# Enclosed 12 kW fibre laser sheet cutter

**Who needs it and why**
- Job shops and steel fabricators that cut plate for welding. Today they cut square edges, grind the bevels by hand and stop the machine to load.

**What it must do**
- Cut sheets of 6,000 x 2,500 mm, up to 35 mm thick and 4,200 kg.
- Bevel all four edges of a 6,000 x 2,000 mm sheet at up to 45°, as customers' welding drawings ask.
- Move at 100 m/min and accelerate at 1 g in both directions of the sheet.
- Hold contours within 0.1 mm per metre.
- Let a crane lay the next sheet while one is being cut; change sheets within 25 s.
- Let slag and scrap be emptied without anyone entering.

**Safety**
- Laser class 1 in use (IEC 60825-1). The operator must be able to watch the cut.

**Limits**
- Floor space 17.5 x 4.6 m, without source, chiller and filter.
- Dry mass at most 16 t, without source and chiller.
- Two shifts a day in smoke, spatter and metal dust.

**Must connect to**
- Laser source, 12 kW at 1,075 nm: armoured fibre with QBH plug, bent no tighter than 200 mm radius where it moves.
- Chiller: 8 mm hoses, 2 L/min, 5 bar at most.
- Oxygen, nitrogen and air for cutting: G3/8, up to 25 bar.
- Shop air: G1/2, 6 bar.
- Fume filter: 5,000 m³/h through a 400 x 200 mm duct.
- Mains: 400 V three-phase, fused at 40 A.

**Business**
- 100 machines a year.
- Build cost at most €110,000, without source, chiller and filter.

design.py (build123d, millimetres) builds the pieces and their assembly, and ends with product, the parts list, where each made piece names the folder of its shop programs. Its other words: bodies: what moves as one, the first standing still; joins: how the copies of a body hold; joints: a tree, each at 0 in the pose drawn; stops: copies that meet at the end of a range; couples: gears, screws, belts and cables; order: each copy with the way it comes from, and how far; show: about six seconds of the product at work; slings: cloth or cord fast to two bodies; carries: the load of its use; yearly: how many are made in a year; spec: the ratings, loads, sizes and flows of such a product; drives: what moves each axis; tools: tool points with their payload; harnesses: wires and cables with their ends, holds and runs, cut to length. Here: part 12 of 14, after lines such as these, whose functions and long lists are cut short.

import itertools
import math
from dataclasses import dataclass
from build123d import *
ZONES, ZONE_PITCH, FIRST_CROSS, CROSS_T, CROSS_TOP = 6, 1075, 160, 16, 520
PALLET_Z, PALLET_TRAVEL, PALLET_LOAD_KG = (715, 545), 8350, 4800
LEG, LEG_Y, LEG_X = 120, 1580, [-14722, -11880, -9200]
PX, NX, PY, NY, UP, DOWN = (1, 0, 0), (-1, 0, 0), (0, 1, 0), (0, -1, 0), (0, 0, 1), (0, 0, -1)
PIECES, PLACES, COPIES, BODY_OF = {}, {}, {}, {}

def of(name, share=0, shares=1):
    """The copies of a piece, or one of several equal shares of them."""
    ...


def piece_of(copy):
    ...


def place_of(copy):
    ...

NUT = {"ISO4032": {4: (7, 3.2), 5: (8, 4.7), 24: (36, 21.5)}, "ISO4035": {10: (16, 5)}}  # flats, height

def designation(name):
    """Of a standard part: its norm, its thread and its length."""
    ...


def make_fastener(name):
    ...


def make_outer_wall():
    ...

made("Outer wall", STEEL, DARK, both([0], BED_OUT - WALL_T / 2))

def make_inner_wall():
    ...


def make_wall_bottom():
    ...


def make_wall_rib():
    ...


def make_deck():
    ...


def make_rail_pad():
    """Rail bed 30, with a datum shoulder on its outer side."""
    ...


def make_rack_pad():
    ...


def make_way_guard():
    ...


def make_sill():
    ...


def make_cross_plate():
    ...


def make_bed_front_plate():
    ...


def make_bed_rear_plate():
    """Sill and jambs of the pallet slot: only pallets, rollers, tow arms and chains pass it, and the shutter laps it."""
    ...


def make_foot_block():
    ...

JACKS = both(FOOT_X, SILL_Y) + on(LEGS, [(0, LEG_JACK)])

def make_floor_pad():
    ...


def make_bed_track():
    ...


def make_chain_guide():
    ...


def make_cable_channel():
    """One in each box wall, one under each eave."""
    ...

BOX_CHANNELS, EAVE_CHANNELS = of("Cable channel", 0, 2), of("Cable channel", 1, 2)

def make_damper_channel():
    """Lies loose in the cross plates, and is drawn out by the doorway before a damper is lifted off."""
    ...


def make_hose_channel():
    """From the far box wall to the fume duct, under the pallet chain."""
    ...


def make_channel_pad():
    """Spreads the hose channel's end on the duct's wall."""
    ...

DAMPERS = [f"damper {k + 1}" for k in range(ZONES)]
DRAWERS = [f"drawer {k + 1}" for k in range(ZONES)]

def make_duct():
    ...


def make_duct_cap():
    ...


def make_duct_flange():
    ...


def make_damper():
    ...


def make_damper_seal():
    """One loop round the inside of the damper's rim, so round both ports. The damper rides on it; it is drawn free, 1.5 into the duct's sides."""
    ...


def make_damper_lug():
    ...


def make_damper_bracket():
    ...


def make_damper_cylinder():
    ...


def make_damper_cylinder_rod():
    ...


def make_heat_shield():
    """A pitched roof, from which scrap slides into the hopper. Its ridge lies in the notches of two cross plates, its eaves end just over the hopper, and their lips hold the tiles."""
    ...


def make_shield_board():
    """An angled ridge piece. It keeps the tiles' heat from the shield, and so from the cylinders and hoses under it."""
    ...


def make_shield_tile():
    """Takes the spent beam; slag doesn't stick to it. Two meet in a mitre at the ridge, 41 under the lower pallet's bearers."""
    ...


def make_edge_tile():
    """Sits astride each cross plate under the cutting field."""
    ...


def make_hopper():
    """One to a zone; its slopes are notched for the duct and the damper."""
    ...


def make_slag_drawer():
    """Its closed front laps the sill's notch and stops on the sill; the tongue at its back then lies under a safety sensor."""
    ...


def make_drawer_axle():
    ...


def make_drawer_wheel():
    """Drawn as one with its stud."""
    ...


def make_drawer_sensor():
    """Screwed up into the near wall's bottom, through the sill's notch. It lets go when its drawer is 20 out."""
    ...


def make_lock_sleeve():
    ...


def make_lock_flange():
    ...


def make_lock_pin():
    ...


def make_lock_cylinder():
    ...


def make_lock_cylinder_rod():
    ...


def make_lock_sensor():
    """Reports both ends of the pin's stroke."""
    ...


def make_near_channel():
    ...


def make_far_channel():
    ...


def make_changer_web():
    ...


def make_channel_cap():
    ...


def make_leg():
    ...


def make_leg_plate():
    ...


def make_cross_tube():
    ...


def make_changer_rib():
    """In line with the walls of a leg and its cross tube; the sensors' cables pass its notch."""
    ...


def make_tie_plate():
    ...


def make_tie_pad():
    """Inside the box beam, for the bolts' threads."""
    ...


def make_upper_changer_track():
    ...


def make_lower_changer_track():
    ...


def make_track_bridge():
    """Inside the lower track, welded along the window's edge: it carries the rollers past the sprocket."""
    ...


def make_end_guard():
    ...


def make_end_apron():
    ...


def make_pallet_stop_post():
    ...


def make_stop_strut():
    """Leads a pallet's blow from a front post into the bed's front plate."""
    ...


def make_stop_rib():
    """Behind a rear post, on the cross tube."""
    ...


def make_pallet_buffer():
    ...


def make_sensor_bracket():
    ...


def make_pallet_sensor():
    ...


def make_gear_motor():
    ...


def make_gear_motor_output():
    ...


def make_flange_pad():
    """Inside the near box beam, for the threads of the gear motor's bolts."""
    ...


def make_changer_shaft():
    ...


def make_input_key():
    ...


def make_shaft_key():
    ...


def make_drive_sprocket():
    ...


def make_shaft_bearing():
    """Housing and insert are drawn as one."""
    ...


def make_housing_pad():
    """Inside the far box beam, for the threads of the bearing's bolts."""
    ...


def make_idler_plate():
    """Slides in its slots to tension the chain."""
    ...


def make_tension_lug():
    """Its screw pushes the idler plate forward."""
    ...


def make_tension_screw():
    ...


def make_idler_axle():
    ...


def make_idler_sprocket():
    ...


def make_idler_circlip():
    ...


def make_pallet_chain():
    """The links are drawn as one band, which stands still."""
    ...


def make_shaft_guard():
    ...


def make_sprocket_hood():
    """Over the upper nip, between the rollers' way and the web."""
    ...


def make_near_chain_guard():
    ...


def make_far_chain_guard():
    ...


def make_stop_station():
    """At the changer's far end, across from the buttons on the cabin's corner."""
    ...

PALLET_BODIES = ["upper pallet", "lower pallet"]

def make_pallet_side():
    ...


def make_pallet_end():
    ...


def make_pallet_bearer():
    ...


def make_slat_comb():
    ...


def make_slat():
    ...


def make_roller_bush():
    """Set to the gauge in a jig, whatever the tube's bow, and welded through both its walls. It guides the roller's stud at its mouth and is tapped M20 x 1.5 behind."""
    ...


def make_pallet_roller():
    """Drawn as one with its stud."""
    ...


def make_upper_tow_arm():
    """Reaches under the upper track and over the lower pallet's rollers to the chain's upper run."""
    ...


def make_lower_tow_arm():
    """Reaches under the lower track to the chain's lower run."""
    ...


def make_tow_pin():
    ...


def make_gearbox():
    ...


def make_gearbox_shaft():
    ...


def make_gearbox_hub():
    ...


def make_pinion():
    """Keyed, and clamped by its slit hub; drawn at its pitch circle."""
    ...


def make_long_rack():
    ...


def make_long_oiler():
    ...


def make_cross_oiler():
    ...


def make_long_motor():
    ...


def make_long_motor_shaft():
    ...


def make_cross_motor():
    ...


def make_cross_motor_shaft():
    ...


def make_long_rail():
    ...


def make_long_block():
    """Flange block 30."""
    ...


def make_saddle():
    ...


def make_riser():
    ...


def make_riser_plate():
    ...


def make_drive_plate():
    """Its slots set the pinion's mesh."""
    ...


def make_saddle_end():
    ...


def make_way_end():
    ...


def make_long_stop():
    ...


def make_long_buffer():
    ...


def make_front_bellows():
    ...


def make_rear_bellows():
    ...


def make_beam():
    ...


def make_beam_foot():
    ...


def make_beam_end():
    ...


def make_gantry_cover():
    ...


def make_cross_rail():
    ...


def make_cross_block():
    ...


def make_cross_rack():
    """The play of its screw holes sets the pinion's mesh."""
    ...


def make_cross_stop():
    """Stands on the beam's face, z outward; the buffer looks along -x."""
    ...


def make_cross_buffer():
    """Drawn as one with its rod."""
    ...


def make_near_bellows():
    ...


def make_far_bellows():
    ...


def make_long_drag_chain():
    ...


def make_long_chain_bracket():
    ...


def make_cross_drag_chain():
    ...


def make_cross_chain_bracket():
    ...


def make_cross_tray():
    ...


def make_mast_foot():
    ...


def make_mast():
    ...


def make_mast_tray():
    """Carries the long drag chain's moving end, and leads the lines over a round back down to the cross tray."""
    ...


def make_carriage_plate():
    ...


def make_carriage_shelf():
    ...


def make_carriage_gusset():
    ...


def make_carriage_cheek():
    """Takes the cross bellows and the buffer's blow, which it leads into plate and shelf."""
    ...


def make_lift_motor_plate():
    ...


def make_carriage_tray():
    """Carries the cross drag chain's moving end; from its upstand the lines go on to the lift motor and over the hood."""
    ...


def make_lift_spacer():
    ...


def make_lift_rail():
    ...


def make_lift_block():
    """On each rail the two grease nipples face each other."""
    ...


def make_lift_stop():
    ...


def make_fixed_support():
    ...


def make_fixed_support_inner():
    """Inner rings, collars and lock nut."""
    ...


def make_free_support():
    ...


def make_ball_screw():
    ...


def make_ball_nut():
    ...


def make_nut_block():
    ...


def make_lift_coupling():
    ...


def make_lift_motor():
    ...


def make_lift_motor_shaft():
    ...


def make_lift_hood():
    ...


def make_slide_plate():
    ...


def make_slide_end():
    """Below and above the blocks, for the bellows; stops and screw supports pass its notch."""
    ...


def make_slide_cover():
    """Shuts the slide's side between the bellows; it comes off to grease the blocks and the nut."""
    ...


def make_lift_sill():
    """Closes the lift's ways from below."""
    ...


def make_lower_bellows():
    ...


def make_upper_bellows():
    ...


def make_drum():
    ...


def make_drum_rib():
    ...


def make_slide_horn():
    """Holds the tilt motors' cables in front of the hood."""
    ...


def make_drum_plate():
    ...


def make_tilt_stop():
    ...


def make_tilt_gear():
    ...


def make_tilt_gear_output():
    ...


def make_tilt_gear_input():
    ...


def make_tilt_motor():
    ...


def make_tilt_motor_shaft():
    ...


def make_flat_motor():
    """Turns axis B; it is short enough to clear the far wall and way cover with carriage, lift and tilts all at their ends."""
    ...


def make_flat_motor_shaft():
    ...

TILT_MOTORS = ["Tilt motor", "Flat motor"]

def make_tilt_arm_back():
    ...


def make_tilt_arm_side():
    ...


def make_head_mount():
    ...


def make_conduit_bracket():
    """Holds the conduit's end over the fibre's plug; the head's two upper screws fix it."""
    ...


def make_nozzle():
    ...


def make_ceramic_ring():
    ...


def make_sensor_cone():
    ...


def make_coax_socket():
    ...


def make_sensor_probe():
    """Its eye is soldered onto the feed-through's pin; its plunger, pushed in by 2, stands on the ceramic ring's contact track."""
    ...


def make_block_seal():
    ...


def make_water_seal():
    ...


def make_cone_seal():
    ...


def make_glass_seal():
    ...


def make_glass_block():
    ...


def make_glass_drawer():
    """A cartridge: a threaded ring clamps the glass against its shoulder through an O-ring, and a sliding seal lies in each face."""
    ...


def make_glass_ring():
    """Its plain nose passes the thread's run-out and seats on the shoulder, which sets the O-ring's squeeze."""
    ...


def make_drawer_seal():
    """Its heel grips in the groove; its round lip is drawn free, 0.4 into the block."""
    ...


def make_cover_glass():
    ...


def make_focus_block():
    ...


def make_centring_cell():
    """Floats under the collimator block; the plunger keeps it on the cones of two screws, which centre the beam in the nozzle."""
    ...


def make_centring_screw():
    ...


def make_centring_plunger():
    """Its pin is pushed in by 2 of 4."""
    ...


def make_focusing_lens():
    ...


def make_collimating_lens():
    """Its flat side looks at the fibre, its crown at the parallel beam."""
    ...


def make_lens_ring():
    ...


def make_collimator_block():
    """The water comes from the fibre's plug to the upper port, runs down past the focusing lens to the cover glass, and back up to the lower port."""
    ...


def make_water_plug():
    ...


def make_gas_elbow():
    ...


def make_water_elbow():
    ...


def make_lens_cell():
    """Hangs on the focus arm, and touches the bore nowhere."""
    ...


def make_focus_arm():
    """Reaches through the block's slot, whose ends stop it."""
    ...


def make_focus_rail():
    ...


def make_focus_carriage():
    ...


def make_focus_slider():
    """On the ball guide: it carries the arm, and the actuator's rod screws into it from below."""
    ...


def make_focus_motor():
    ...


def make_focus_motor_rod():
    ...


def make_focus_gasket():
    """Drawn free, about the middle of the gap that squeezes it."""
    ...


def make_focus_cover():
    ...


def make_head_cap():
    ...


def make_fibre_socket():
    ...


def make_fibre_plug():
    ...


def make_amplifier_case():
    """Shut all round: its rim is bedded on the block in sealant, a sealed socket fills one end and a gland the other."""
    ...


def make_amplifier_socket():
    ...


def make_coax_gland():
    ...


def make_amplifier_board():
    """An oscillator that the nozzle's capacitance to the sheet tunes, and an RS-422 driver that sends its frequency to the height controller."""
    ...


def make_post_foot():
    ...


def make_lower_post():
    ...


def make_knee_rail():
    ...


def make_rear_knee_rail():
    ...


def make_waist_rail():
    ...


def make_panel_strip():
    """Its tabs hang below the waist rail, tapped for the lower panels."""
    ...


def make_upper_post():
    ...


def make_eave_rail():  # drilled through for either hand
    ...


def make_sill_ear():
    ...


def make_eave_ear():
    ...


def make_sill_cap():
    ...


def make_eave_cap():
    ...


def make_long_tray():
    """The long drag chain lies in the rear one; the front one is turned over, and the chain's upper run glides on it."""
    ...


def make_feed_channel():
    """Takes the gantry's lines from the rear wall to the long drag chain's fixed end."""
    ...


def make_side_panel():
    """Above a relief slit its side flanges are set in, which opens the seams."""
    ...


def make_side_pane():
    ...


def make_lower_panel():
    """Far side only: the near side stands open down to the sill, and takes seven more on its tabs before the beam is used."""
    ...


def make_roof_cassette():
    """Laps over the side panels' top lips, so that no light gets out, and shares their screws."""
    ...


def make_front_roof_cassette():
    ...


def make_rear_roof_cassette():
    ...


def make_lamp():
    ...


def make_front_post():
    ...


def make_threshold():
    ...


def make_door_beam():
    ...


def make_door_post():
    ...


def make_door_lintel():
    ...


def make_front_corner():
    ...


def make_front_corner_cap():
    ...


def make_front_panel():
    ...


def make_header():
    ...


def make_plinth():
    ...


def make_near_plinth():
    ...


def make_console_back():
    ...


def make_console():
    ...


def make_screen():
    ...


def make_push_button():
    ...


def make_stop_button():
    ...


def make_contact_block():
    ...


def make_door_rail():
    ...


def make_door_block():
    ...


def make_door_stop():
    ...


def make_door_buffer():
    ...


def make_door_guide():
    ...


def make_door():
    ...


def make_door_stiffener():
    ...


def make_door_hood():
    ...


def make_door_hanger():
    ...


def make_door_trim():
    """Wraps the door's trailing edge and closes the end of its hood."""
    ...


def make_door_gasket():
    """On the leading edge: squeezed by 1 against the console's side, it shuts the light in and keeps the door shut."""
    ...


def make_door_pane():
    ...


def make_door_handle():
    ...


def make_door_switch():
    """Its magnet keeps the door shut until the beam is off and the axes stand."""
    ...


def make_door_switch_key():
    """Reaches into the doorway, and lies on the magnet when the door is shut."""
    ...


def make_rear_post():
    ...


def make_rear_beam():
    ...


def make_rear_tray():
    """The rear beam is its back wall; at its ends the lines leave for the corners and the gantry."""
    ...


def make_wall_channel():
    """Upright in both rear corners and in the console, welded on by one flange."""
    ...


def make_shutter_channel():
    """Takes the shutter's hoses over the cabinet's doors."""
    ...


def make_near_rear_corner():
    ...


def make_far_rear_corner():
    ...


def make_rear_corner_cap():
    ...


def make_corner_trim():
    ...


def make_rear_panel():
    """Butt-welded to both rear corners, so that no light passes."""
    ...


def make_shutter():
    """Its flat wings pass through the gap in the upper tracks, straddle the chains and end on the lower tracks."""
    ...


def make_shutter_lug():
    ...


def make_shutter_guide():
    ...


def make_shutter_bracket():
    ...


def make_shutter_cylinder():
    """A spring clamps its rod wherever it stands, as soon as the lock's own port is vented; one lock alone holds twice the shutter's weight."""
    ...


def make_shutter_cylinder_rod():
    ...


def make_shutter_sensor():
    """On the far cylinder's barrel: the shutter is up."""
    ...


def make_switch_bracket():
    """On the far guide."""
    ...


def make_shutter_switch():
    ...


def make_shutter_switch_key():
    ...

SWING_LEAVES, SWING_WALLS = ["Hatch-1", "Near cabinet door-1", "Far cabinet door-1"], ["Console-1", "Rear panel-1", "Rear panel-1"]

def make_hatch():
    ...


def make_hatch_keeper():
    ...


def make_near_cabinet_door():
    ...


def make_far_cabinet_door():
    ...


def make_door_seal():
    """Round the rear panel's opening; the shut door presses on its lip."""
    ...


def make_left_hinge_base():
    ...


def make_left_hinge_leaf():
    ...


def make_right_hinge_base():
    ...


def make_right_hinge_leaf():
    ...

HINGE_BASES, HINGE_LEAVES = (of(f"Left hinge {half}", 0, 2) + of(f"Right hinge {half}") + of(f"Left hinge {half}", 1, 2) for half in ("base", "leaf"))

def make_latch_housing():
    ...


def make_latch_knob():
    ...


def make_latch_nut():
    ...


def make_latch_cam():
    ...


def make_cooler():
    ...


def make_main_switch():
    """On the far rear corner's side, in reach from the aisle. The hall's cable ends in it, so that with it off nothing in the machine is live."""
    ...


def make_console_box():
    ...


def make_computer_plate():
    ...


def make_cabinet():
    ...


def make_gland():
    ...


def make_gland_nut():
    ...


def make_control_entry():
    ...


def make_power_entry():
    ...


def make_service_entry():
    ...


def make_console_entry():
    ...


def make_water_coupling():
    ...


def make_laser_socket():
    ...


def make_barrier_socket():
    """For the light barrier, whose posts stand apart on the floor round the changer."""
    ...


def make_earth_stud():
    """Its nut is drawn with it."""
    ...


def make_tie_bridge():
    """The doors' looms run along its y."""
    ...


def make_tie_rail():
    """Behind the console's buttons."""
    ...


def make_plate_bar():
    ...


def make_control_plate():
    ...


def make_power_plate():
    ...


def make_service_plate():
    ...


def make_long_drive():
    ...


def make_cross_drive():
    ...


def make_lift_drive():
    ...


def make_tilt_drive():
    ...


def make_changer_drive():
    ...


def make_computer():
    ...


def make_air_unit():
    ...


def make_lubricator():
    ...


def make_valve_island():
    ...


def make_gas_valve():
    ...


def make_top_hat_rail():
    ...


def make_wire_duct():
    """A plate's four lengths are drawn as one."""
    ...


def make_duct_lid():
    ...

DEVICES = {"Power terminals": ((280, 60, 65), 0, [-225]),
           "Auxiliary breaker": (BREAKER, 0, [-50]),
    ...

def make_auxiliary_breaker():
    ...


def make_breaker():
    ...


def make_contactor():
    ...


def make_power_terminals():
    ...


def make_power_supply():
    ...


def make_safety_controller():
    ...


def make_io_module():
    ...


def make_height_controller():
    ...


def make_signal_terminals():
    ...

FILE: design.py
# ======== Assembly

def copies(name, piece):
    return [place * piece for place in PLACES[name]]


if __name__ == "__main__":
    assembly = Compound(children=[
        *copies("Outer wall", make_outer_wall()),  # Outer wall
        *copies("Inner wall", make_inner_wall()),  # Inner wall
        *copies("Wall bottom", make_wall_bottom()),  # Wall bottom
        *copies("Wall rib", make_wall_rib()),  # Wall rib
        *copies("Deck", make_deck()),  # Deck
        *copies("Rail pad", make_rail_pad()),  # Rail pad
        *copies("Rack pad", make_rack_pad()),  # Rack pad
        *copies("Way guard", make_way_guard()),  # Way guard
        *copies("Sill", make_sill()),  # Sill
        *copies("Cross plate", make_cross_plate()),  # Cross plate
        *copies("Bed front plate", make_bed_front_plate()),  # Bed front plate
        *copies("Bed rear plate", make_bed_rear_plate()),  # Bed rear plate
        *copies("Foot block", make_foot_block()),  # Foot block
        *copies("Floor pad", make_floor_pad()),  # Floor pad
        *copies("Jack screw", make_fastener("Jack screw")),  # Jack screw
        *copies("Jack nut", make_fastener("Jack nut")),  # Jack nut
        *copies("Bed track", make_bed_track()),  # Bed track
        *copies("Chain guide", make_chain_guide()),  # Chain guide
        *copies("Cable channel", make_cable_channel()),  # Cable channel
        *copies("Damper channel", make_damper_channel()),  # Damper channel
        *copies("Hose channel", make_hose_channel()),  # Hose channel
        *copies("Channel pad", make_channel_pad()),  # Channel pad
        *copies("Duct", make_duct()),  # Duct
        *copies("Duct cap", make_duct_cap()),  # Duct cap
        *copies("Duct flange", make_duct_flange()),  # Duct flange
        *copies("Damper", make_damper()),  # Damper
        *copies("Damper seal", make_damper_seal()),  # Damper seal
        *copies("Damper lug", make_damper_lug()),  # Damper lug
        *copies("Damper bracket", make_damper_bracket()),  # Damper bracket
        *copies("Damper cylinder", make_damper_cylinder()),  # Damper cylinder
        *copies("Damper cylinder rod", make_damper_cylinder_rod()),  # Damper cylinder rod
        *copies("Damper rod nut", make_fastener("Damper rod nut")),  # Damper rod nut
        *copies("Heat shield", make_heat_shield()),  # Heat shield
        *copies("Shield board", make_shield_board()),  # Shield board
        *copies("Shield tile", make_shield_tile()),  # Shield tile
        *copies("Edge tile", make_edge_tile()),  # Edge tile
        *copies("Hopper", make_hopper()),  # Hopper
        *copies("Slag drawer", make_slag_drawer()),  # Slag drawer
        *copies("Drawer axle", make_drawer_axle()),  # Drawer axle
        *copies("Drawer wheel", make_drawer_wheel()),  # Drawer wheel
        *copies("Drawer sensor", make_drawer_sensor()),  # Drawer sensor
        *copies("Lock sleeve", make_lock_sleeve()),  # Lock sleeve
        *copies("Lock flange", make_lock_flange()),  # Lock flange
        *copies("Lock pin", make_lock_pin()),  # Lock pin
        *copies("Lock cylinder", make_lock_cylinder()),  # Lock cylinder
        *copies("Lock cylinder rod", make_lock_cylinder_rod()),  # Lock cylinder rod
        *copies("Lock screw", make_fastener("Lock screw")),  # Lock screw
        *copies("Lock sensor", make_lock_sensor()),  # Lock sensor
        *copies("Near channel", make_near_channel()),  # Near channel
        *copies("Far channel", make_far_channel()),  # Far channel
        *copies("Changer web", make_changer_web()),  # Changer web
        *copies("Channel cap", make_channel_cap()),  # Channel cap
        *copies("Leg", make_leg()),  # Leg
        *copies("Leg plate", make_leg_plate()),  # Leg plate
        *copies("Cross tube", make_cross_tube()),  # Cross tube
        *copies("Changer rib", make_changer_rib()),  # Changer rib
        *copies("Tie plate", make_tie_plate()),  # Tie plate
        *copies("Tie pad", make_tie_pad()),  # Tie pad
        *copies("Tie pad bolt", make_fastener("Tie pad bolt")),  # Tie pad bolt
        *copies("Upper changer track", make_upper_changer_track()),  # Upper changer track
        *copies("Lower changer track", make_lower_changer_track()),  # Lower changer track
        *copies("Track bridge", make_track_bridge()),  # Track bridge
        *copies("End guard", make_end_guard()),  # End guard
        *copies("End apron", make_end_apron()),  # End apron
        *copies("Pallet stop post", make_pallet_stop_post()),  # Pallet stop post
        *copies("Stop strut", make_stop_strut()),  # Stop strut
        *copies("Stop rib", make_stop_rib()),  # Stop rib
        *copies("Pallet buffer", make_pallet_buffer()),  # Pallet buffer
        *copies("Sensor bracket", make_sensor_bracket()),  # Sensor bracket
        *copies("Pallet sensor", make_pallet_sensor()),  # Pallet sensor
        *copies("Gear motor", make_gear_motor()),  # Gear motor
        *copies("Gear motor output", make_gear_motor_output()),  # Gear motor output
        *copies("Gear motor bolt", make_fastener("Gear motor bolt")),  # Gear motor bolt
        *copies("Flange pad", make_flange_pad()),  # Flange pad
        *copies("Changer shaft", make_changer_shaft()),  # Changer shaft
        *copies("Input key", make_input_key()),  # Input key
        *copies("Shaft key", make_shaft_key()),  # Shaft key
        *copies("Drive sprocket", make_drive_sprocket()),  # Drive sprocket
        *copies("Shaft bearing", make_shaft_bearing()),  # Shaft bearing
        *copies("Shaft bearing bolt", make_fastener("Shaft bearing bolt")),  # Shaft bearing bolt
        *copies("Housing pad", make_housing_pad()),  # Housing pad
        *copies("Idler plate", make_idler_plate()),  # Idler plate
        *copies("Tension lug", make_tension_lug()),  # Tension lug
        *copies("Tension screw", make_tension_screw()),  # Tension screw
        *copies("Idler axle", make_idler_axle()),  # Idler axle
        *copies("Idler sprocket", make_idler_sprocket()),  # Idler sprocket
        *copies("Idler circlip", make_idler_circlip()),  # Idler circlip
        *copies("Pallet chain", make_pallet_chain()),  # Pallet chain
        *copies("Shaft guard", make_shaft_guard()),  # Shaft guard
        *copies("Sprocket hood", make_sprocket_hood()),  # Sprocket hood
        *copies("Near chain guard", make_near_chain_guard()),  # Near chain guard
        *copies("Far chain guard", make_far_chain_guard()),  # Far chain guard
        *copies("Stop station", make_stop_station()),  # Stop station
        *copies("Pallet side", make_pallet_side()),  # Pallet side
        *copies("Pallet end", make_pallet_end()),  # Pallet end
        *copies("Pallet bearer", make_pallet_bearer()),  # Pallet bearer
        *copies("Slat comb", make_slat_comb()),  # Slat comb
        *copies("Slat", make_slat()),  # Slat
        *copies("Roller bush", make_roller_bush()),  # Roller bush
        *copies("Pallet roller", make_pallet_roller()),  # Pallet roller
        *copies("Upper tow arm", make_upper_tow_arm()),  # Upper tow arm
        *copies("Lower tow arm", make_lower_tow_arm()),  # Lower tow arm
        *copies("Tow pin", make_tow_pin()),  # Tow pin
        *copies("Gearbox", make_gearbox()),  # Gearbox
        *copies("Gearbox shaft", make_gearbox_shaft()),  # Gearbox shaft
        *copies("Gearbox hub", make_gearbox_hub()),  # Gearbox hub
        *copies("Pinion", make_pinion()),  # Pinion
        *copies("Long oiler", make_long_oiler()),  # Long oiler
        *copies("Cross oiler", make_cross_oiler()),  # Cross oiler
        *copies("Long rack", make_long_rack()),  # Long rack
        *copies("Long motor", make_long_motor()),  # Long motor
        *copies("Long motor shaft", make_long_motor_shaft()),  # Long motor shaft
        *copies("Cross motor", make_cross_motor()),  # Cross motor
        *copies("Cross motor shaft", make_cross_motor_shaft()),  # Cross motor shaft
        *copies("Long rail", make_long_rail()),  # Long rail
        *copies("Long block", make_long_block()),  # Long block
        *copies("Saddle screw", make_fastener("Saddle screw")),  # Saddle screw
        *copies("Saddle", make_saddle()),  # Saddle
        *copies("Riser", make_riser()),  # Riser
        *copies("Riser plate", make_riser_plate()),  # Riser plate
        *copies("Drive plate", make_drive_plate()),  # Drive plate
        *copies("Drive plate screw", make_fastener("Drive plate screw")),  # Drive plate screw
        *copies("Saddle end", make_saddle_end()),  # Saddle end
        *copies("Way end", make_way_end()),  # Way end
        *copies("Long stop", make_long_stop()),  # Long stop
        *copies("Long buffer", make_long_buffer()),  # Long buffer
        *copies("Front bellows", make_front_bellows()),  # Front bellows
        *copies("Rear bellows", make_rear_bellows()),  # Rear bellows
        *copies("Beam", make_beam()),  # Beam
        *copies("Beam foot", make_beam_foot()),  # Beam foot
        *copies("Beam screw", make_fastener("Beam screw")),  # Beam screw
        *copies("Beam end", make_beam_end()),  # Beam end
        *copies("Gantry cover", make_gantry_cover()),  # Gantry cover
        *copies("Cross rail", make_cross_rail()),  # Cross rail
        *copies("Cross block", make_cross_block()),  # Cross block
        *copies("Cross rack", make_cross_rack()),  # Cross rack
        *copies("Cross stop", make_cross_stop()),  # Cross stop
        *copies("Cross stop screw", make_fastener("Cross stop screw")),  # Cross stop screw
        *copies("Cross buffer", make_cross_buffer()),  # Cross buffer
        *copies("Near bellows", make_near_bellows()),  # Near bellows
        *copies("Far bellows", make_far_bellows()),  # Far bellows
        *copies("Long drag chain", make_long_drag_chain()),  # Long drag chain
        *copies("Long chain bracket", make_long_chain_bracket()),  # Long chain bracket
        *copies("Cross drag chain", make_cross_drag_chain()),  # Cross drag chain
        *copies("Cross drag chain screw", make_fastener("Cross drag chain screw")),  # Cross drag chain screw
        *copies("Cross drag chain nut", make_fastener("Cross drag chain nut")),  # Cross drag chain nut
        *copies("Cross chain bracket", make_cross_chain_bracket()),  # Cross chain bracket
        *copies("Chain bracket screw", make_fastener("Chain bracket screw")),  # Chain bracket screw
        *copies("Cross tray", make_cross_tray()),  # Cross tray
        *copies("Mast foot", make_mast_foot()),  # Mast foot
        *copies("Mast", make_mast()),  # Mast
        *copies("Mast tray", make_mast_tray()),  # Mast tray
        *copies("Carriage plate", make_carriage_plate()),  # Carriage plate
        *copies("Carriage shelf", make_carriage_shelf()),  # Carriage shelf
        *copies("Carriage gusset", make_carriage_gusset()),  # Carriage gusset
        *copies("Carriage cheek", make_carriage_cheek()),  # Carriage cheek
        *copies("Lift motor plate", make_lift_motor_plate()),  # Lift motor plate
        *copies("Carriage tray", make_carriage_tray()),  # Carriage tray
        *copies("Lift spacer", make_lift_spacer()),  # Lift spacer
        *copies("Lift rail", make_lift_rail()),  # Lift rail
        *copies("Lift block", make_lift_block()),  # Lift block
        *copies("Lift stop", make_lift_stop()),  # Lift stop
        *copies("Fixed support", make_fixed_support()),  # Fixed support
        *copies("Fixed support inner", make_fixed_support_inner()),  # Fixed support inner
        *copies("Free support", make_free_support()),  # Free support
        *copies("Ball screw", make_ball_screw()),  # Ball screw
        *copies("Ball nut", make_ball_nut()),  # Ball nut
        *copies("Nut block", make_nut_block()),  # Nut block
        *copies("Lift coupling", make_lift_coupling()),  # Lift coupling
        *copies("Lift motor", make_lift_motor()),  # Lift motor
        *copies("Lift motor shaft", make_lift_motor_shaft()),  # Lift motor shaft
        *copies("Lift hood", make_lift_hood()),  # Lift hood
        *copies("Slide plate", make_slide_plate()),  # Slide plate
        *copies("Slide end", make_slide_end()),  # Slide end
        *copies("Slide cover", make_slide_cover()),  # Slide cover
        *copies("Lift sill", make_lift_sill()),  # Lift sill
        *copies("Lower bellows", make_lower_bellows()),  # Lower bellows
        *copies("Upper bellows", make_upper_bellows()),  # Upper bellows
        *copies("Drum", make_drum()),  # Drum
        *copies("Drum rib", make_drum_rib()),  # Drum rib
        *copies("Slide horn", make_slide_horn()),  # Slide horn
        *copies("Drum plate", make_drum_plate()),  # Drum plate
        *copies("Tilt stop", make_tilt_stop()),  # Tilt stop
        *copies("Tilt gear", make_tilt_gear()),  # Tilt gear
        *copies("Tilt gear output", make_tilt_gear_output()),  # Tilt gear output
        *copies("Tilt gear input", make_tilt_gear_input()),  # Tilt gear input
        *copies("Tilt motor", make_tilt_motor()),  # Tilt motor
        *copies("Tilt motor shaft", make_tilt_motor_shaft()),  # Tilt motor shaft
        *copies("Flat motor", make_flat_motor()),  # Flat motor
        *copies("Flat motor shaft", make_flat_motor_shaft()),  # Flat motor shaft
        *copies("Flat motor screw", make_fastener("Flat motor screw")),  # Flat motor screw
        *copies("Tilt arm back", make_tilt_arm_back()),  # Tilt arm back
        *copies("Tilt arm side", make_tilt_arm_side()),  # Tilt arm side
        *copies("Arm corner screw", make_fastener("Arm corner screw")),  # Arm corner screw
        *copies("Head mount", make_head_mount()),  # Head mount
        *copies("Conduit bracket", make_conduit_bracket()),  # Conduit bracket
        *copies("Nozzle", make_nozzle()),  # Nozzle
        *copies("Ceramic ring", make_ceramic_ring()),  # Ceramic ring
        *copies("Sensor cone", make_sensor_cone()),  # Sensor cone
        *copies("Coax socket", make_coax_socket()),  # Coax socket
        *copies("Sensor probe", make_sensor_probe()),  # Sensor probe
        *copies("Cone seal", make_cone_seal()),  # Cone seal
        *copies("Glass seal", make_glass_seal()),  # Glass seal
        *copies("Block seal", make_block_seal()),  # Block seal
        *copies("Water seal", make_water_seal()),  # Water seal
        *copies("Glass ring", make_glass_ring()),  # Glass ring
        *copies("Drawer seal", make_drawer_seal()),  # Drawer seal
        *copies("Glass block", make_glass_block()),  # Glass block
        *copies("Glass drawer", make_glass_drawer()),  # Glass drawer
        *copies("Cover glass", make_cover_glass()),  # Cover glass
        *copies("Focus block", make_focus_block()),  # Focus block
        *copies("Stack screw", make_fastener("Stack screw")),  # Stack screw
        *copies("Centring cell", make_centring_cell()),  # Centring cell
        *copies("Centring screw", make_centring_screw()),  # Centring screw
        *copies("Centring plunger", make_centring_plunger()),  # Centring plunger
        *copies("Focusing lens", make_focusing_lens()),  # Focusing lens
        *copies("Collimating lens", make_collimating_lens()),  # Collimating lens
        *copies("Lens ring", make_lens_ring()),  # Lens ring
        *copies("Collimator block", make_collimator_block()),  # Collimator block
        *copies("Water plug", make_water_plug()),  # Water plug
        *copies("Gas elbow", make_gas_elbow()),  # Gas elbow
        *copies("Water elbow", make_water_elbow()),  # Water elbow
        *copies("Lens cell", make_lens_cell()),  # Lens cell
        *copies("Focus arm", make_focus_arm()),  # Focus arm
        *copies("Focus rail", make_focus_rail()),  # Focus rail
        *copies("Focus carriage", make_focus_carriage()),  # Focus carriage
        *copies("Focus slider", make_focus_slider()),  # Focus slider
        *copies("Focus slider screw", make_fastener("Focus slider screw")),  # Focus slider screw
        *copies("Focus arm screw", make_fastener("Focus arm screw")),  # Focus arm screw
        *copies("Focus gasket", make_focus_gasket()),  # Focus gasket
        *copies("Focus motor", make_focus_motor()),  # Focus motor
        *copies("Focus motor rod", make_focus_motor_rod()),  # Focus motor rod
        *copies("Focus cover", make_focus_cover()),  # Focus cover
        *copies("Focus cover screw", make_fastener("Focus cover screw")),  # Focus cover screw
        *copies("Head cap", make_head_cap()),  # Head cap
        *copies("Fibre socket", make_fibre_socket()),  # Fibre socket
        *copies("Fibre plug", make_fibre_plug()),  # Fibre plug
        *copies("Amplifier case", make_amplifier_case()),  # Amplifier case
        *copies("Amplifier socket", make_amplifier_socket()),  # Amplifier socket
        *copies("Coax gland", make_coax_gland()),  # Coax gland
        *copies("Amplifier screw", make_fastener("Amplifier screw")),  # Amplifier screw
        *copies("Amplifier board", make_amplifier_board()),  # Amplifier board
        *copies("Post foot", make_post_foot()),  # Post foot
        *copies("Lower post", make_lower_post()),  # Lower post
        *copies("Knee rail", make_knee_rail()),  # Knee rail
        *copies("Rear knee rail", make_rear_knee_rail()),  # Rear knee rail
        *copies("Waist rail", make_waist_rail()),  # Waist rail
        *copies("Panel strip", make_panel_strip()),  # Panel strip
        *copies("Upper post", make_upper_post()),  # Upper post
        *copies("Eave rail", make_eave_rail()),  # Eave rail
        *copies("Sill ear", make_sill_ear()),  # Sill ear
        *copies("Eave ear", make_eave_ear()),  # Eave ear
        *copies("Sill cap", make_sill_cap()),  # Sill cap
        *copies("Eave cap", make_eave_cap()),  # Eave cap
        *copies("Long tray", make_long_tray()),  # Long tray
        *copies("Feed channel", make_feed_channel()),  # Feed channel
        *copies("Side panel", make_side_panel()),  # Side panel
        *copies("Side pane", make_side_pane()),  # Side pane
        *copies("Lower panel", make_lower_panel()),  # Lower panel
        *copies("Roof cassette", make_roof_cassette()),  # Roof cassette
        *copies("Front roof cassette", make_front_roof_cassette()),  # Front roof cassette
        *copies("Rear roof cassette", make_rear_roof_cassette()),  # Rear roof cassette
        *copies("Lamp", make_lamp()),  # Lamp
        *copies("Front post", make_front_post()),  # Front post
        *copies("Threshold", make_threshold()),  # Threshold
        *copies("Door beam", make_door_beam()),  # Door beam
        *copies("Door post", make_door_post()),  # Door post
        *copies("Door lintel", make_door_lintel()),  # Door lintel
        *copies("Front corner", make_front_corner()),  # Front corner
        *copies("Front corner cap", make_front_corner_cap()),  # Front corner cap
        *copies("Front panel", make_front_panel()),  # Front panel
        *copies("Header", make_header()),  # Header
        *copies("Plinth", make_plinth()),  # Plinth
        *copies("Near plinth", make_near_plinth()),  # Near plinth
        *copies("Console back", make_console_back()),  # Console back
        *copies("Console", make_console()),  # Console
        *copies("Screen", make_screen()),  # Screen
        *copies("Screen screw", make_fastener("Screen screw")),  # Screen screw
        *copies("Push button", make_push_button()),  # Push button
        *copies("Stop button", make_stop_button()),  # Stop button
        *copies("Contact block", make_contact_block()),  # Contact block
        *copies("Door rail", make_door_rail()),  # Door rail
        *copies("Door block", make_door_block()),  # Door block
        *copies("Door stop", make_door_stop()),  # Door stop
        *copies("Door buffer", make_door_buffer()),  # Door buffer
        *copies("Door guide", make_door_guide()),  # Door guide
        *copies("Door", make_door()),  # Door
        *copies("Door stiffener", make_door_stiffener()),  # Door stiffener
        *copies("Door hood", make_door_hood()),  # Door hood
        *copies("Door hanger", make_door_hanger()),  # Door hanger
        *copies("Door screw", make_fastener("Door screw")),  # Door screw
        *copies("Door trim", make_door_trim()),  # Door trim
        *copies("Door gasket", make_door_gasket()),  # Door gasket
        *copies("Door pane", make_door_pane()),  # Door pane
        *copies("Door handle", make_door_handle()),  # Door handle
        *copies("Door switch", make_door_switch()),  # Door switch
        *copies("Door switch key", make_door_switch_key()),  # Door switch key
        *copies("Rear post", make_rear_post()),  # Rear post
        *copies("Rear wall screw", make_fastener("Rear wall screw")),  # Rear wall screw
        *copies("Rear beam", make_rear_beam()),  # Rear beam
        *copies("Rear tray", make_rear_tray()),  # Rear tray
        *copies("Wall channel", make_wall_channel()),  # Wall channel
        *copies("Shutter channel", make_shutter_channel()),  # Shutter channel
        *copies("Near rear corner", make_near_rear_corner()),  # Near rear corner
        *copies("Far rear corner", make_far_rear_corner()),  # Far rear corner
        *copies("Rear corner cap", make_rear_corner_cap()),  # Rear corner cap
        *copies("Corner trim", make_corner_trim()),  # Corner trim
        *copies("Rear panel", make_rear_panel()),  # Rear panel
        *copies("Shutter", make_shutter()),  # Shutter
        *copies("Shutter lug", make_shutter_lug()),  # Shutter lug
        *copies("Shutter guide", make_shutter_guide()),  # Shutter guide
        *copies("Shutter bracket", make_shutter_bracket()),  # Shutter bracket
        *copies("Shutter cylinder", make_shutter_cylinder()),  # Shutter cylinder
        *copies("Shutter cylinder rod", make_shutter_cylinder_rod()),  # Shutter cylinder rod
        *copies("Shutter rod nut", make_fastener("Shutter rod nut")),  # Shutter rod nut
        *copies("Shutter sensor", make_shutter_sensor()),  # Shutter sensor
        *copies("Switch bracket", make_switch_bracket()),  # Switch bracket
        *copies("Shutter switch", make_shutter_switch()),  # Shutter switch
        *copies("Shutter switch key", make_shutter_switch_key()),  # Shutter switch key
        *copies("Hatch", make_hatch()),  # Hatch
        *copies("Hatch keeper", make_hatch_keeper()),  # Hatch keeper
        *copies("Near cabinet door", make_near_cabinet_door()),  # Near cabinet door
        *copies("Far cabinet door", make_far_cabinet_door()),  # Far cabinet door
        *copies("Door seal", make_door_seal()),  # Door seal
        *copies("Left hinge base", make_left_hinge_base()),  # Left hinge base
        *copies("Left hinge leaf", make_left_hinge_leaf()),  # Left hinge leaf
        *copies("Right hinge base", make_right_hinge_base()),  # Right hinge base
        *copies("Right hinge leaf", make_right_hinge_leaf()),  # Right hinge leaf
        *copies("Latch housing", make_latch_housing()),  # Latch housing
        *copies("Latch knob", make_latch_knob()),  # Latch knob
        *copies("Latch nut", make_latch_nut()),  # Latch nut
        *copies("Latch cam", make_latch_cam()),  # Latch cam
        *copies("Cooler", make_cooler()),  # Cooler
        *copies("Main switch", make_main_switch()),  # Main switch
        *copies("Console box", make_console_box()),  # Console box
        *copies("Computer plate", make_computer_plate()),  # Computer plate
        *copies("Cabinet", make_cabinet()),  # Cabinet
        *copies("Gland", make_gland()),  # Gland
        *copies("Gland nut", make_gland_nut()),  # Gland nut
        *copies("Control entry", make_control_entry()),  # Control entry
        *copies("Power entry", make_power_entry()),  # Power entry
        *copies("Service entry", make_service_entry()),  # Service entry
        *copies("Console entry", make_console_entry()),  # Console entry
        *copies("Water coupling", make_water_coupling()),  # Water coupling
        *copies("Laser socket", make_laser_socket()),  # Laser socket
        *copies("Barrier socket", make_barrier_socket()),  # Barrier socket
        *copies("Earth stud", make_earth_stud()),  # Earth stud
        *copies("Tie bridge", make_tie_bridge()),  # Tie bridge
        *copies("Tie rail", make_tie_rail()),  # Tie rail
        *copies("Plate bar", make_plate_bar()),  # Plate bar
        *copies("Control plate", make_control_plate()),  # Control plate
        *copies("Power plate", make_power_plate()),  # Power plate
        *copies("Service plate", make_service_plate()),  # Service plate
        *copies("Long drive", make_long_drive()),  # Long drive
        *copies("Cross drive", make_cross_drive()),  # Cross drive
        *copies("Lift drive", make_lift_drive()),  # Lift drive
        *copies("Tilt drive", make_tilt_drive()),  # Tilt drive
        *copies("Changer drive", make_changer_drive()),  # Changer drive
        *copies("Computer", make_computer()),  # Computer
        *copies("Air unit", make_air_unit()),  # Air unit
        *copies("Lubricator", make_lubricator()),  # Lubricator
        *copies("Valve island", make_valve_island()),  # Valve island
        *copies("Gas valve", make_gas_valve()),  # Gas valve
        *copies("Top hat rail", make_top_hat_rail()),  # Top hat rail
        *copies("Wire duct", make_wire_duct()),  # Wire duct
        *copies("Rail and duct screw", make_fastener("Rail and duct screw")),  # Rail and duct screw
        *copies("Duct lid", make_duct_lid()),  # Duct lid
        *copies("Auxiliary breaker", make_auxiliary_breaker()),  # Auxiliary breaker
        *copies("Breaker", make_breaker()),  # Breaker
        *copies("Contactor", make_contactor()),  # Contactor
        *copies("Power terminals", make_power_terminals()),  # Power terminals
        *copies("Power supply", make_power_supply()),  # Power supply
        *copies("Safety controller", make_safety_controller()),  # Safety controller
        *copies("IO module", make_io_module()),  # IO module
        *copies("Height controller", make_height_controller()),  # Height controller
        *copies("Signal terminals", make_signal_terminals()),  # Signal terminals
        *copies("Hex bolt M12x25", make_fastener("Hex bolt M12x25")),  # Hex bolt M12x25
        *copies("Nut M4", make_fastener("Nut M4")),  # Nut M4
        *copies("Cap screw M3x8", make_fastener("Cap screw M3x8")),  # Cap screw M3x8
        *copies("Cap screw M4x12", make_fastener("Cap screw M4x12")),  # Cap screw M4x12
        *copies("Cap screw M5x16", make_fastener("Cap screw M5x16")),  # Cap screw M5x16
        *copies("Cap screw M5x20", make_fastener("Cap screw M5x20")),  # Cap screw M5x20
        *copies("Cap screw M6x16", make_fastener("Cap screw M6x16")),  # Cap screw M6x16
        *copies("Cap screw M6x20", make_fastener("Cap screw M6x20")),  # Cap screw M6x20
        *copies("Cap screw M6x25", make_fastener("Cap screw M6x25")),  # Cap screw M6x25
        *copies("Cap screw M6x30", make_fastener("Cap screw M6x30")),  # Cap screw M6x30
        *copies("Cap screw M6x50", make_fastener("Cap screw M6x50")),  # Cap screw M6x50
        *copies("Cap screw M8x20", make_fastener("Cap screw M8x20")),  # Cap screw M8x20
        *copies("Cap screw M8x25", make_fastener("Cap screw M8x25")),  # Cap screw M8x25
        *copies("Button head screw M4x10 with thread lock", make_fastener("Button head screw M4x10 with thread lock")),  # Button head screw M4x10 with thread lock
        *copies("Button head screw M4x8", make_fastener("Button head screw M4x8")),  # Button head screw M4x8
        *copies("Button head screw M5x10", make_fastener("Button head screw M5x10")),  # Button head screw M5x10
        *copies("Button head screw M6x12", make_fastener("Button head screw M6x12")),  # Button head screw M6x12
        *copies("Button head screw M6x12 with thread lock", make_fastener("Button head screw M6x12 with thread lock")),  # Button head screw M6x12 with thread lock
        *copies("Button head screw M8x16", make_fastener("Button head screw M8x16")),  # Button head screw M8x16
    ])


# ======== Joins

def near(name):
    return of(name, 0, 2)


def far(name):
    return of(name, 1, 2)


def paired(first, second, how="weld"):
    """The more numerous copies are shared out evenly among the others."""
    first, second = of(first), of(second)
    count = max(len(first), len(second))
    return [[first[k * len(first) // count], second[k * len(second) // count], how] for k in range(count)]


def crossed(first, second, shares=1, how="weld"):
    """Each copy with each of the others, within each share."""
    return [[a, b, how] for k in range(shares) for a in of(first, k, shares) for b in of(second, k, shares)]


CHANNELS, SHAFT_PADS, REAR_CORNERS = ["Near channel-1", "Far channel-1"], ["Flange pad-1", "Housing pad-1"], ["Near rear corner-1", "Far rear corner-1"]
CROSS_BELLOWS, ENTRIES = ["Near bellows-1", "Far bellows-1"], ["Control entry-1", "Power entry-1", "Service entry-1", "Console entry-1"]

LIFT_BELLOWS, CHAIN_GUARDS, PLINTHS = ["Lower bellows-1", "Upper bellows-1"], ["Near chain guard-1", "Far chain guard-1"], ["Near plinth-1", "Plinth-1"]
SEAMS = [
    # bed
    ("Wall bottom", "Inner wall"), ("Wall bottom", "Outer wall"), ("Deck", "Inner wall"), ("Deck", "Outer wall"), ("Wall rib", "Inner wall"), ("Wall rib", "Outer wall"),
    ("Rail pad", "Deck"), ("Rack pad", "Deck"), ("Tension lug", "Inner wall"), ("Way end", "Deck"), ("Long stop", "Deck"), ("Way guard", "Outer wall"), ("Sill", "Outer wall"),
    ("Foot block", "Sill"), ("Sill ear", "Sill"), ("Sill cap", "Sill"),
    ("Bed track", "Inner wall"), (near("Chain guide"), of("Bed track")[1::2]), ("Cross plate", "Duct"), ("Duct cap", "Duct"), ("Duct flange", "Duct"),
    ("Damper bracket", "Duct"), ("Lock sleeve", near("Inner wall")), ("Lock flange", "Lock sleeve"), (of("Pallet stop post")[:2], ["Cross plate-1"]), (of("Sensor bracket")[:2], ["Bed track-3"]),
    (BOX_CHANNELS, "Wall rib"), ("Channel pad", "Duct"), ("Hose channel", ["Channel pad-1", "Inner wall-2"]),
    (of("Sensor bracket")[2:], far("Inner wall")), ("Bed rear plate", "Inner wall"), ("Stop strut", of("Pallet stop post")[:2]), ("Stop strut", "Bed front plate"),
    ("Damper lug", "Damper"), ("Drawer axle", "Slag drawer"), ("Idler axle", "Idler plate"),
    # changer and pallets
    ("Changer web", CHANNELS), ("Channel cap", CHANNELS), (of("Leg")[:2], ["Cross plate-1"]), (of("Leg")[2:], CHANNELS), ("Leg plate", "Leg"), ("Upper changer track", "Changer web"),
    ("Lower changer track", "Changer web"), ("Track bridge", "Lower changer track"), ("Tie pad", "Changer web"), (SHAFT_PADS, CHANNELS), ("End guard", CHANNELS),
    ("Changer rib", CHANNELS), (of("Pallet stop post")[2:], ["Cross tube-1"]),
    (of("Upper tow arm") + of("Lower tow arm"), "Pallet side"), ("Roller bush", "Pallet side"), ("End apron", "End guard"),
    ("Stop rib", of("Pallet stop post")[2:]), ("Stop rib", ["Cross tube-1"]), ("Shaft guard", "Lower changer track"), ("Sprocket hood", "Lower changer track"), ("Sprocket hood", "Changer web"),
    # gantry
    ("Riser", "Saddle"), ("Riser plate", "Riser"), ("Saddle end", "Saddle"), ("Beam foot", "Beam"), ("Beam end", "Beam"), ("Mast", "Mast foot"), ("Mast tray", "Mast"),
    ("Carriage shelf", "Carriage plate"), ("Carriage gusset", "Carriage plate"), ("Carriage gusset", "Carriage shelf"), ("Carriage cheek", "Carriage plate"), ("Carriage cheek", "Carriage shelf"),
    ("Lift motor plate", "Carriage plate"),
    ("Drum", "Slide plate"), ("Drum rib", "Drum"), ("Drum rib", "Slide plate"), ("Drum plate", "Drum"), ("Slide horn", "Slide plate"), ("Slide end", "Slide plate"), ("Lift sill", "Carriage plate"),
    # cabin
    ("Post foot", "Lower post"), ("Lower post", "Waist rail"), ("Lower post", [copy for pair in zip(of("Knee rail"), of("Rear knee rail")) for copy in pair]), ("Panel strip", "Waist rail"), ("Upper post", "Waist rail"),
    ("Upper post", "Eave rail"),
    ("Eave ear", "Eave rail"), ("Eave cap", "Eave rail"), (of("Long tray")[::-1], far("Upper post")), ("Feed channel", far("Lower post")[2:]), (EAVE_CHANNELS, "Upper post"),
    ("Front post", "Threshold"), ("Front post", "Door beam"), ("Door post", "Threshold"), ("Door post", "Door beam"), ("Door post", "Door lintel"), ("Door stop", "Door beam"),
    ("Front corner", "Front post"), ("Front corner cap", "Front corner"), ("Front corner cap", "Front post"), ("Front panel", ["Front post-1", "Door post-1"]), ("Header", ["Door lintel-1", "Door beam-1"]),

    (PLINTHS, "Threshold"), (PLINTHS, "Front post"), ("Door guide", "Plinth"), ("Console back", ["Front post-2", "Door post-2"]), ("Console box", "Console back"), ("Computer plate", "Console box"),
    ("Console", ["Console back-1", "Plinth-1", "Front corner-2"]), ("Hatch keeper", "Console"), ("Door stiffener", "Door"), ("Door hood", "Door"), ("Door hanger", "Door hood"),
    ("Rear post", ["Rear beam-1"]), ("Rear post", ["Rear beam-2"]), (REAR_CORNERS, "Rear post"), ("Rear corner cap", REAR_CORNERS), ("Rear panel", "Rear beam"), ("Rear tray", ["Rear beam-1"]),
    ("Cabinet", "Rear panel"), (REAR_CORNERS, "Rear panel"),
    ("Wall channel", REAR_CORNERS + ["Console box-1"]), ("Shutter channel", "Rear panel"), ("Earth stud", ["Plate bar-2", *SWING_LEAVES[1:], "Outer wall-2"]),
    ("Tie bridge", ["Cabinet-1", SWING_LEAVES[1], "Cabinet-1", SWING_LEAVES[2]]), ("Tie rail", "Console box"), ("Plate bar", "Cabinet"), ("Service plate", REAR_CORNERS[1:]),
    ("Shutter guide", "Rear panel"), ("Shutter bracket", "Rear panel"), ("Shutter lug", "Shutter"), ("Switch bracket", far("Shutter guide")),
    (HINGE_BASES, SWING_WALLS), (HINGE_LEAVES, SWING_LEAVES)]

JOINS = [
    *[join for seam in SEAMS for join in paired(*seam)],
    *crossed("Cross plate", "Inner wall"), *crossed("Bed front plate", "Inner wall"), *crossed("Hopper", "Inner wall"), *crossed(far("Chain guide"), "Cross plate"), *crossed("Cross tube", "Changer web"),
    *crossed("Pallet end", "Pallet side", 2), *crossed("Pallet bearer", "Pallet side", 2), *crossed("Slat comb", "Pallet bearer", 2), *crossed("Slat comb", "Pallet end", 2),
    *crossed("Slat", "Slat comb", 2, "rests"), *paired("Heat shield", of("Cross plate")[:ZONES], "rests"), *paired("Heat shield", of("Cross plate")[1:ZONES + 1], "rests"),
    *paired("Shield board", "Heat shield", "rests"), *paired("Shield tile", "Shield board", "rests"), *paired("Shield tile", "Heat shield", "rests"), *paired("Damper seal", "Damper", "glue"),
    *paired("Edge tile", of("Cross plate")[1:ZONES], "rests"), *paired("Damper channel", "Cross plate", "rests"), *paired("Tow pin", of("Upper tow arm") + of("Lower tow arm"), "press"),
    # The bought hubs and bushes are drawn slit, without the screws that draw them shut
    *paired("Pinion", "Gearbox shaft", "clamp"), *paired("Gearbox hub", of("Long motor shaft") + of("Cross motor shaft"), "clamp"),
    *paired("Tilt gear input", [f"{motor} shaft-1" for motor in TILT_MOTORS], "clamp"),
    *paired("Lift coupling", ["Ball screw-1", "Lift motor shaft-1"], "clamp"), *paired("Drive sprocket", "Changer shaft", "clamp"), *paired("Idler circlip", "Idler axle", "snap"),
    # The bellows hang on hook-and-loop tape and peel off; only the tape is glued
    *[join for ends in ("Way end", "Saddle end") for join in paired("Rear bellows", of(ends)[::2], "glue") + paired("Front bellows", of(ends)[1::2], "glue")],
    *paired(CROSS_BELLOWS, "Beam end", "glue"), *paired(CROSS_BELLOWS, "Carriage cheek", "glue"),
    *paired(LIFT_BELLOWS, "Slide end", "glue"), *paired(LIFT_BELLOWS, ["Lift sill-1", "Lift motor plate-1"], "glue"),
    *paired("Side pane", "Side panel", "glue"), *paired("Door pane", "Door", "glue"), *paired("Door trim", "Door", "glue"), *paired("Door seal", "Rear panel", "glue"),
    *paired("Corner trim", REAR_CORNERS, "glue"), *paired("Door gasket", "Door", "glue"),
    # The entry plates snap behind their cut-outs, the lids onto the ducts, and the fibre's plug has a bayonet; no catch is drawn
    *paired(ENTRIES, ["Cabinet-1", "Cabinet-1", "Service plate-1", "Console box-1"], "press"), *paired("Duct lid", "Wire duct", "clamp"), *paired("Fibre socket", "Fibre plug", "clamp"),
    *paired("Lock sensor", "Lock cylinder", "clamp"), *paired("Shutter sensor", far("Shutter cylinder"), "snap"),
    *paired("Sensor probe", "Coax socket", "solder"), *paired("Tilt stop", "Drum plate", "press"),
    *[join for name, (_, rail, _) in DEVICES.items() for join in paired(name, [of("Top hat rail")[rail]], "clamp")]]


# ======== Order of assembly

BED_JACKS = len(JACKS) - 2 * len(LEG_X)
HEAD_ON, TAIL_ON, OUT, IN = "along its own z", "against its own z", "from its own side", "from the middle"

def way_of(copy, way):
    if not isinstance(way, str):
        return way
    name, number = copy.rsplit("-", 1)
    if way in (OUT, IN):
        return NY if (2 * int(number) <= len(PLACES[name])) == (way == OUT) else PY
    axis = place_of(copy).z_axis.direction * (1 if way == HEAD_ON else -1)
    return tuple(round(part, 6) + 0 for part in axis)


def put(what, way=HEAD_ON, travel=150):
    steps = {}
    for copy in of(what):
        steps.setdefault(way_of(copy, way), []).append(copy)
    return [{"put": names, "from": list(way), "travel": travel} for way, names in steps.items()]


def screws(*whats):
    steps = []
    for what in map(of, whats):
        norm, _, length = designation(piece_of(what[0]))
        steps += put(what, HEAD_ON, 45 if norm in NUT else length + 5)
    return steps


def put_units(whats, way=TAIL_ON, travel=150):
    """The parts of each bought unit go in together."""
    return [{"put": list(parts), "from": list(way_of(parts[0], way)), "travel": travel} for parts in zip(*map(of, whats))]


def aside(name, first, *steps):
    return [{"group": name, "steps": [{"put": of(first)}, *sum(steps, [])]}]


def group(name, way, travel, first, *steps):
    """Built aside, then put in place."""
    return aside(name, first, *steps) + put([f"@{name}"], way, travel)


def bed_steps():
    return group("bed", UP, 300, "Duct", put("Cross plate", NX, 8200), put("Duct cap", PX), put("Damper bracket"), put("Hopper", DOWN, 500), put(far("Chain guide")),
                 put("Channel pad", PY), put("Hose channel", PY), put("Inner wall", OUT), put("Bed front plate", PX), put("Wall bottom", OUT), put("Wall rib", OUT),
                 put(BOX_CHANNELS, NX, 8200), put("Lock sleeve", NY), put("Lock flange", NY), put(of("Sensor bracket")[2:], PY), put("Deck", UP),
                 put("Outer wall", OUT), put(["Earth stud-4"]), put("Way guard"), put("Rail pad"), put("Rack pad"), put("Tension lug", IN), put("Way end"), put("Long stop"), put("Sill", OUT),
                 put("Foot block", DOWN), put("Sill ear", PX), put("Sill cap", NX),
                 put("Bed track", IN), put(["Chain guide-1"], PY), put(["Chain guide-2"], NY), put(of("Pallet stop post")[:2], UP, 500), put(of("Sensor bracket")[:2]),
                 put("Stop strut", UP, 500), put("Bed rear plate", NX), put("Duct flange", NX),
                 put(of("Leg")[:2], DOWN, 300), put(of("Leg plate")[:2], DOWN), screws(of("Jack screw")[:BED_JACKS], of("Jack nut")[:BED_JACKS]))


def zone_steps(k):
    def its(name):
        return of(name, k, ZONES)
    return (put_units([its("Damper cylinder"), its("Damper cylinder rod")], PX, 60) + put(its("Damper rod nut"), NX, 30) + group(DAMPERS[k], NX, 60, its("Damper"), put(its("Damper lug")), put(its("Damper seal"), DOWN, 200))
            + group(DRAWERS[k], PY, 3400, its("Slag drawer"), put(its("Drawer axle"), DOWN), put(its("Drawer wheel"))))


def pallet_steps(k, arm):
    def its(name):
        return of(name, k, 2)
    return aside(PALLET_BODIES[k], its("Pallet side")[:1], put(its("Pallet end"), PY), put(its("Pallet bearer"), PY), put(its("Pallet side")[1:], PY), put(its("Slat comb")),
                 put(arm, DOWN), put(its("Roller bush")), put(its("Pallet roller")), put(its("Slat")))


def changer_side_steps(k):
    def its(name):
        return of(name, k, 2)
    legs, inward = slice(2 + k * len(LEG_X), 2 + (k + 1) * len(LEG_X)), (PY, NY)[k]
    return aside(("near", "far")[k] + " changer side", [CHANNELS[k]], put([SHAFT_PADS[k]], inward, 200), put(its("Changer rib"), IN, 200),
                 group(f"changer web {k + 1}", inward, 150, its("Changer web"), put(its("Tie pad"), OUT)), put(its("Channel cap"), NX),
                 put(of("Leg")[legs], DOWN), put(of("Leg plate")[legs], DOWN), put(its("Upper changer track"), IN), put(its("Lower changer track"), IN),
                 put(its("Track bridge"), PX, 1000), put(its("Sprocket hood"), IN))


def changer_steps():
    frame = group("changer", UP, 900, "Cross tube", put(of("Pallet stop post")[2:], PX), put(["@near changer side"], NY, 300), put(["@far changer side"], PY, 300),
                  put("Stop rib", UP, 400), put("Shaft guard", DOWN, 300), put("End guard"), put("End apron", NX),
                  screws(of("Jack screw")[BED_JACKS:], of("Jack nut")[BED_JACKS:]), put(["@lower pallet"], PX, PALLET_TRAVEL))
    return (changer_side_steps(0) + changer_side_steps(1) + pallet_steps(1, "Lower tow arm") + frame
            + put("Tie plate", NX, 300) + put("Tie bolt", travel=200) + put("Tie pad bolt", travel=200) + put("Drive sprocket", DOWN, 200)
            + group("changer shaft", PY, 3400, "Changer shaft", put("Input key", PX), put("Shaft key", PX)) + put("Shaft bearing") + screws("Shaft bearing bolt")
            + put_units(["Gear motor", "Gear motor output"], NY, 200) + screws("Gear motor bolt"))


def gearbox_steps(k):
    parts = [f"{name}-{k + 1}" for name in ("Gearbox", "Gearbox shaft", "Gearbox hub")]
    return group(f"gearbox {k + 1}", UP, 500, parts, put(of("Pinion", k, 3))) + screws(of("Gearbox screw", k, 3))


def saddle_steps(k):
    ends = of("Saddle end", k, 2)
    return group(("near", "far")[k] + " saddle", UP, 200, of("Saddle", k, 2), put(of("Riser", k, 2)), put(of("Riser plate", k, 2)), put(ends[:1], NX), put(ends[1:], PX))


def tilt_drive_steps(k):
    parts = [f"Tilt gear{name}-{k + 1}" for name in ("", " output", " input")]
    motor = put_units([TILT_MOTORS[k], f"{TILT_MOTORS[k]} shaft"]) + put(f"{TILT_MOTORS[k]} screw")  # the flat one doesn't pass the arm's bore, and goes on afterwards
    return group(f"tilt drive {k + 1}", way_of(parts[0], HEAD_ON), 200, parts, motor * (1 - k)) + screws(of("Tilt gear screw", k, 2)) + motor * k
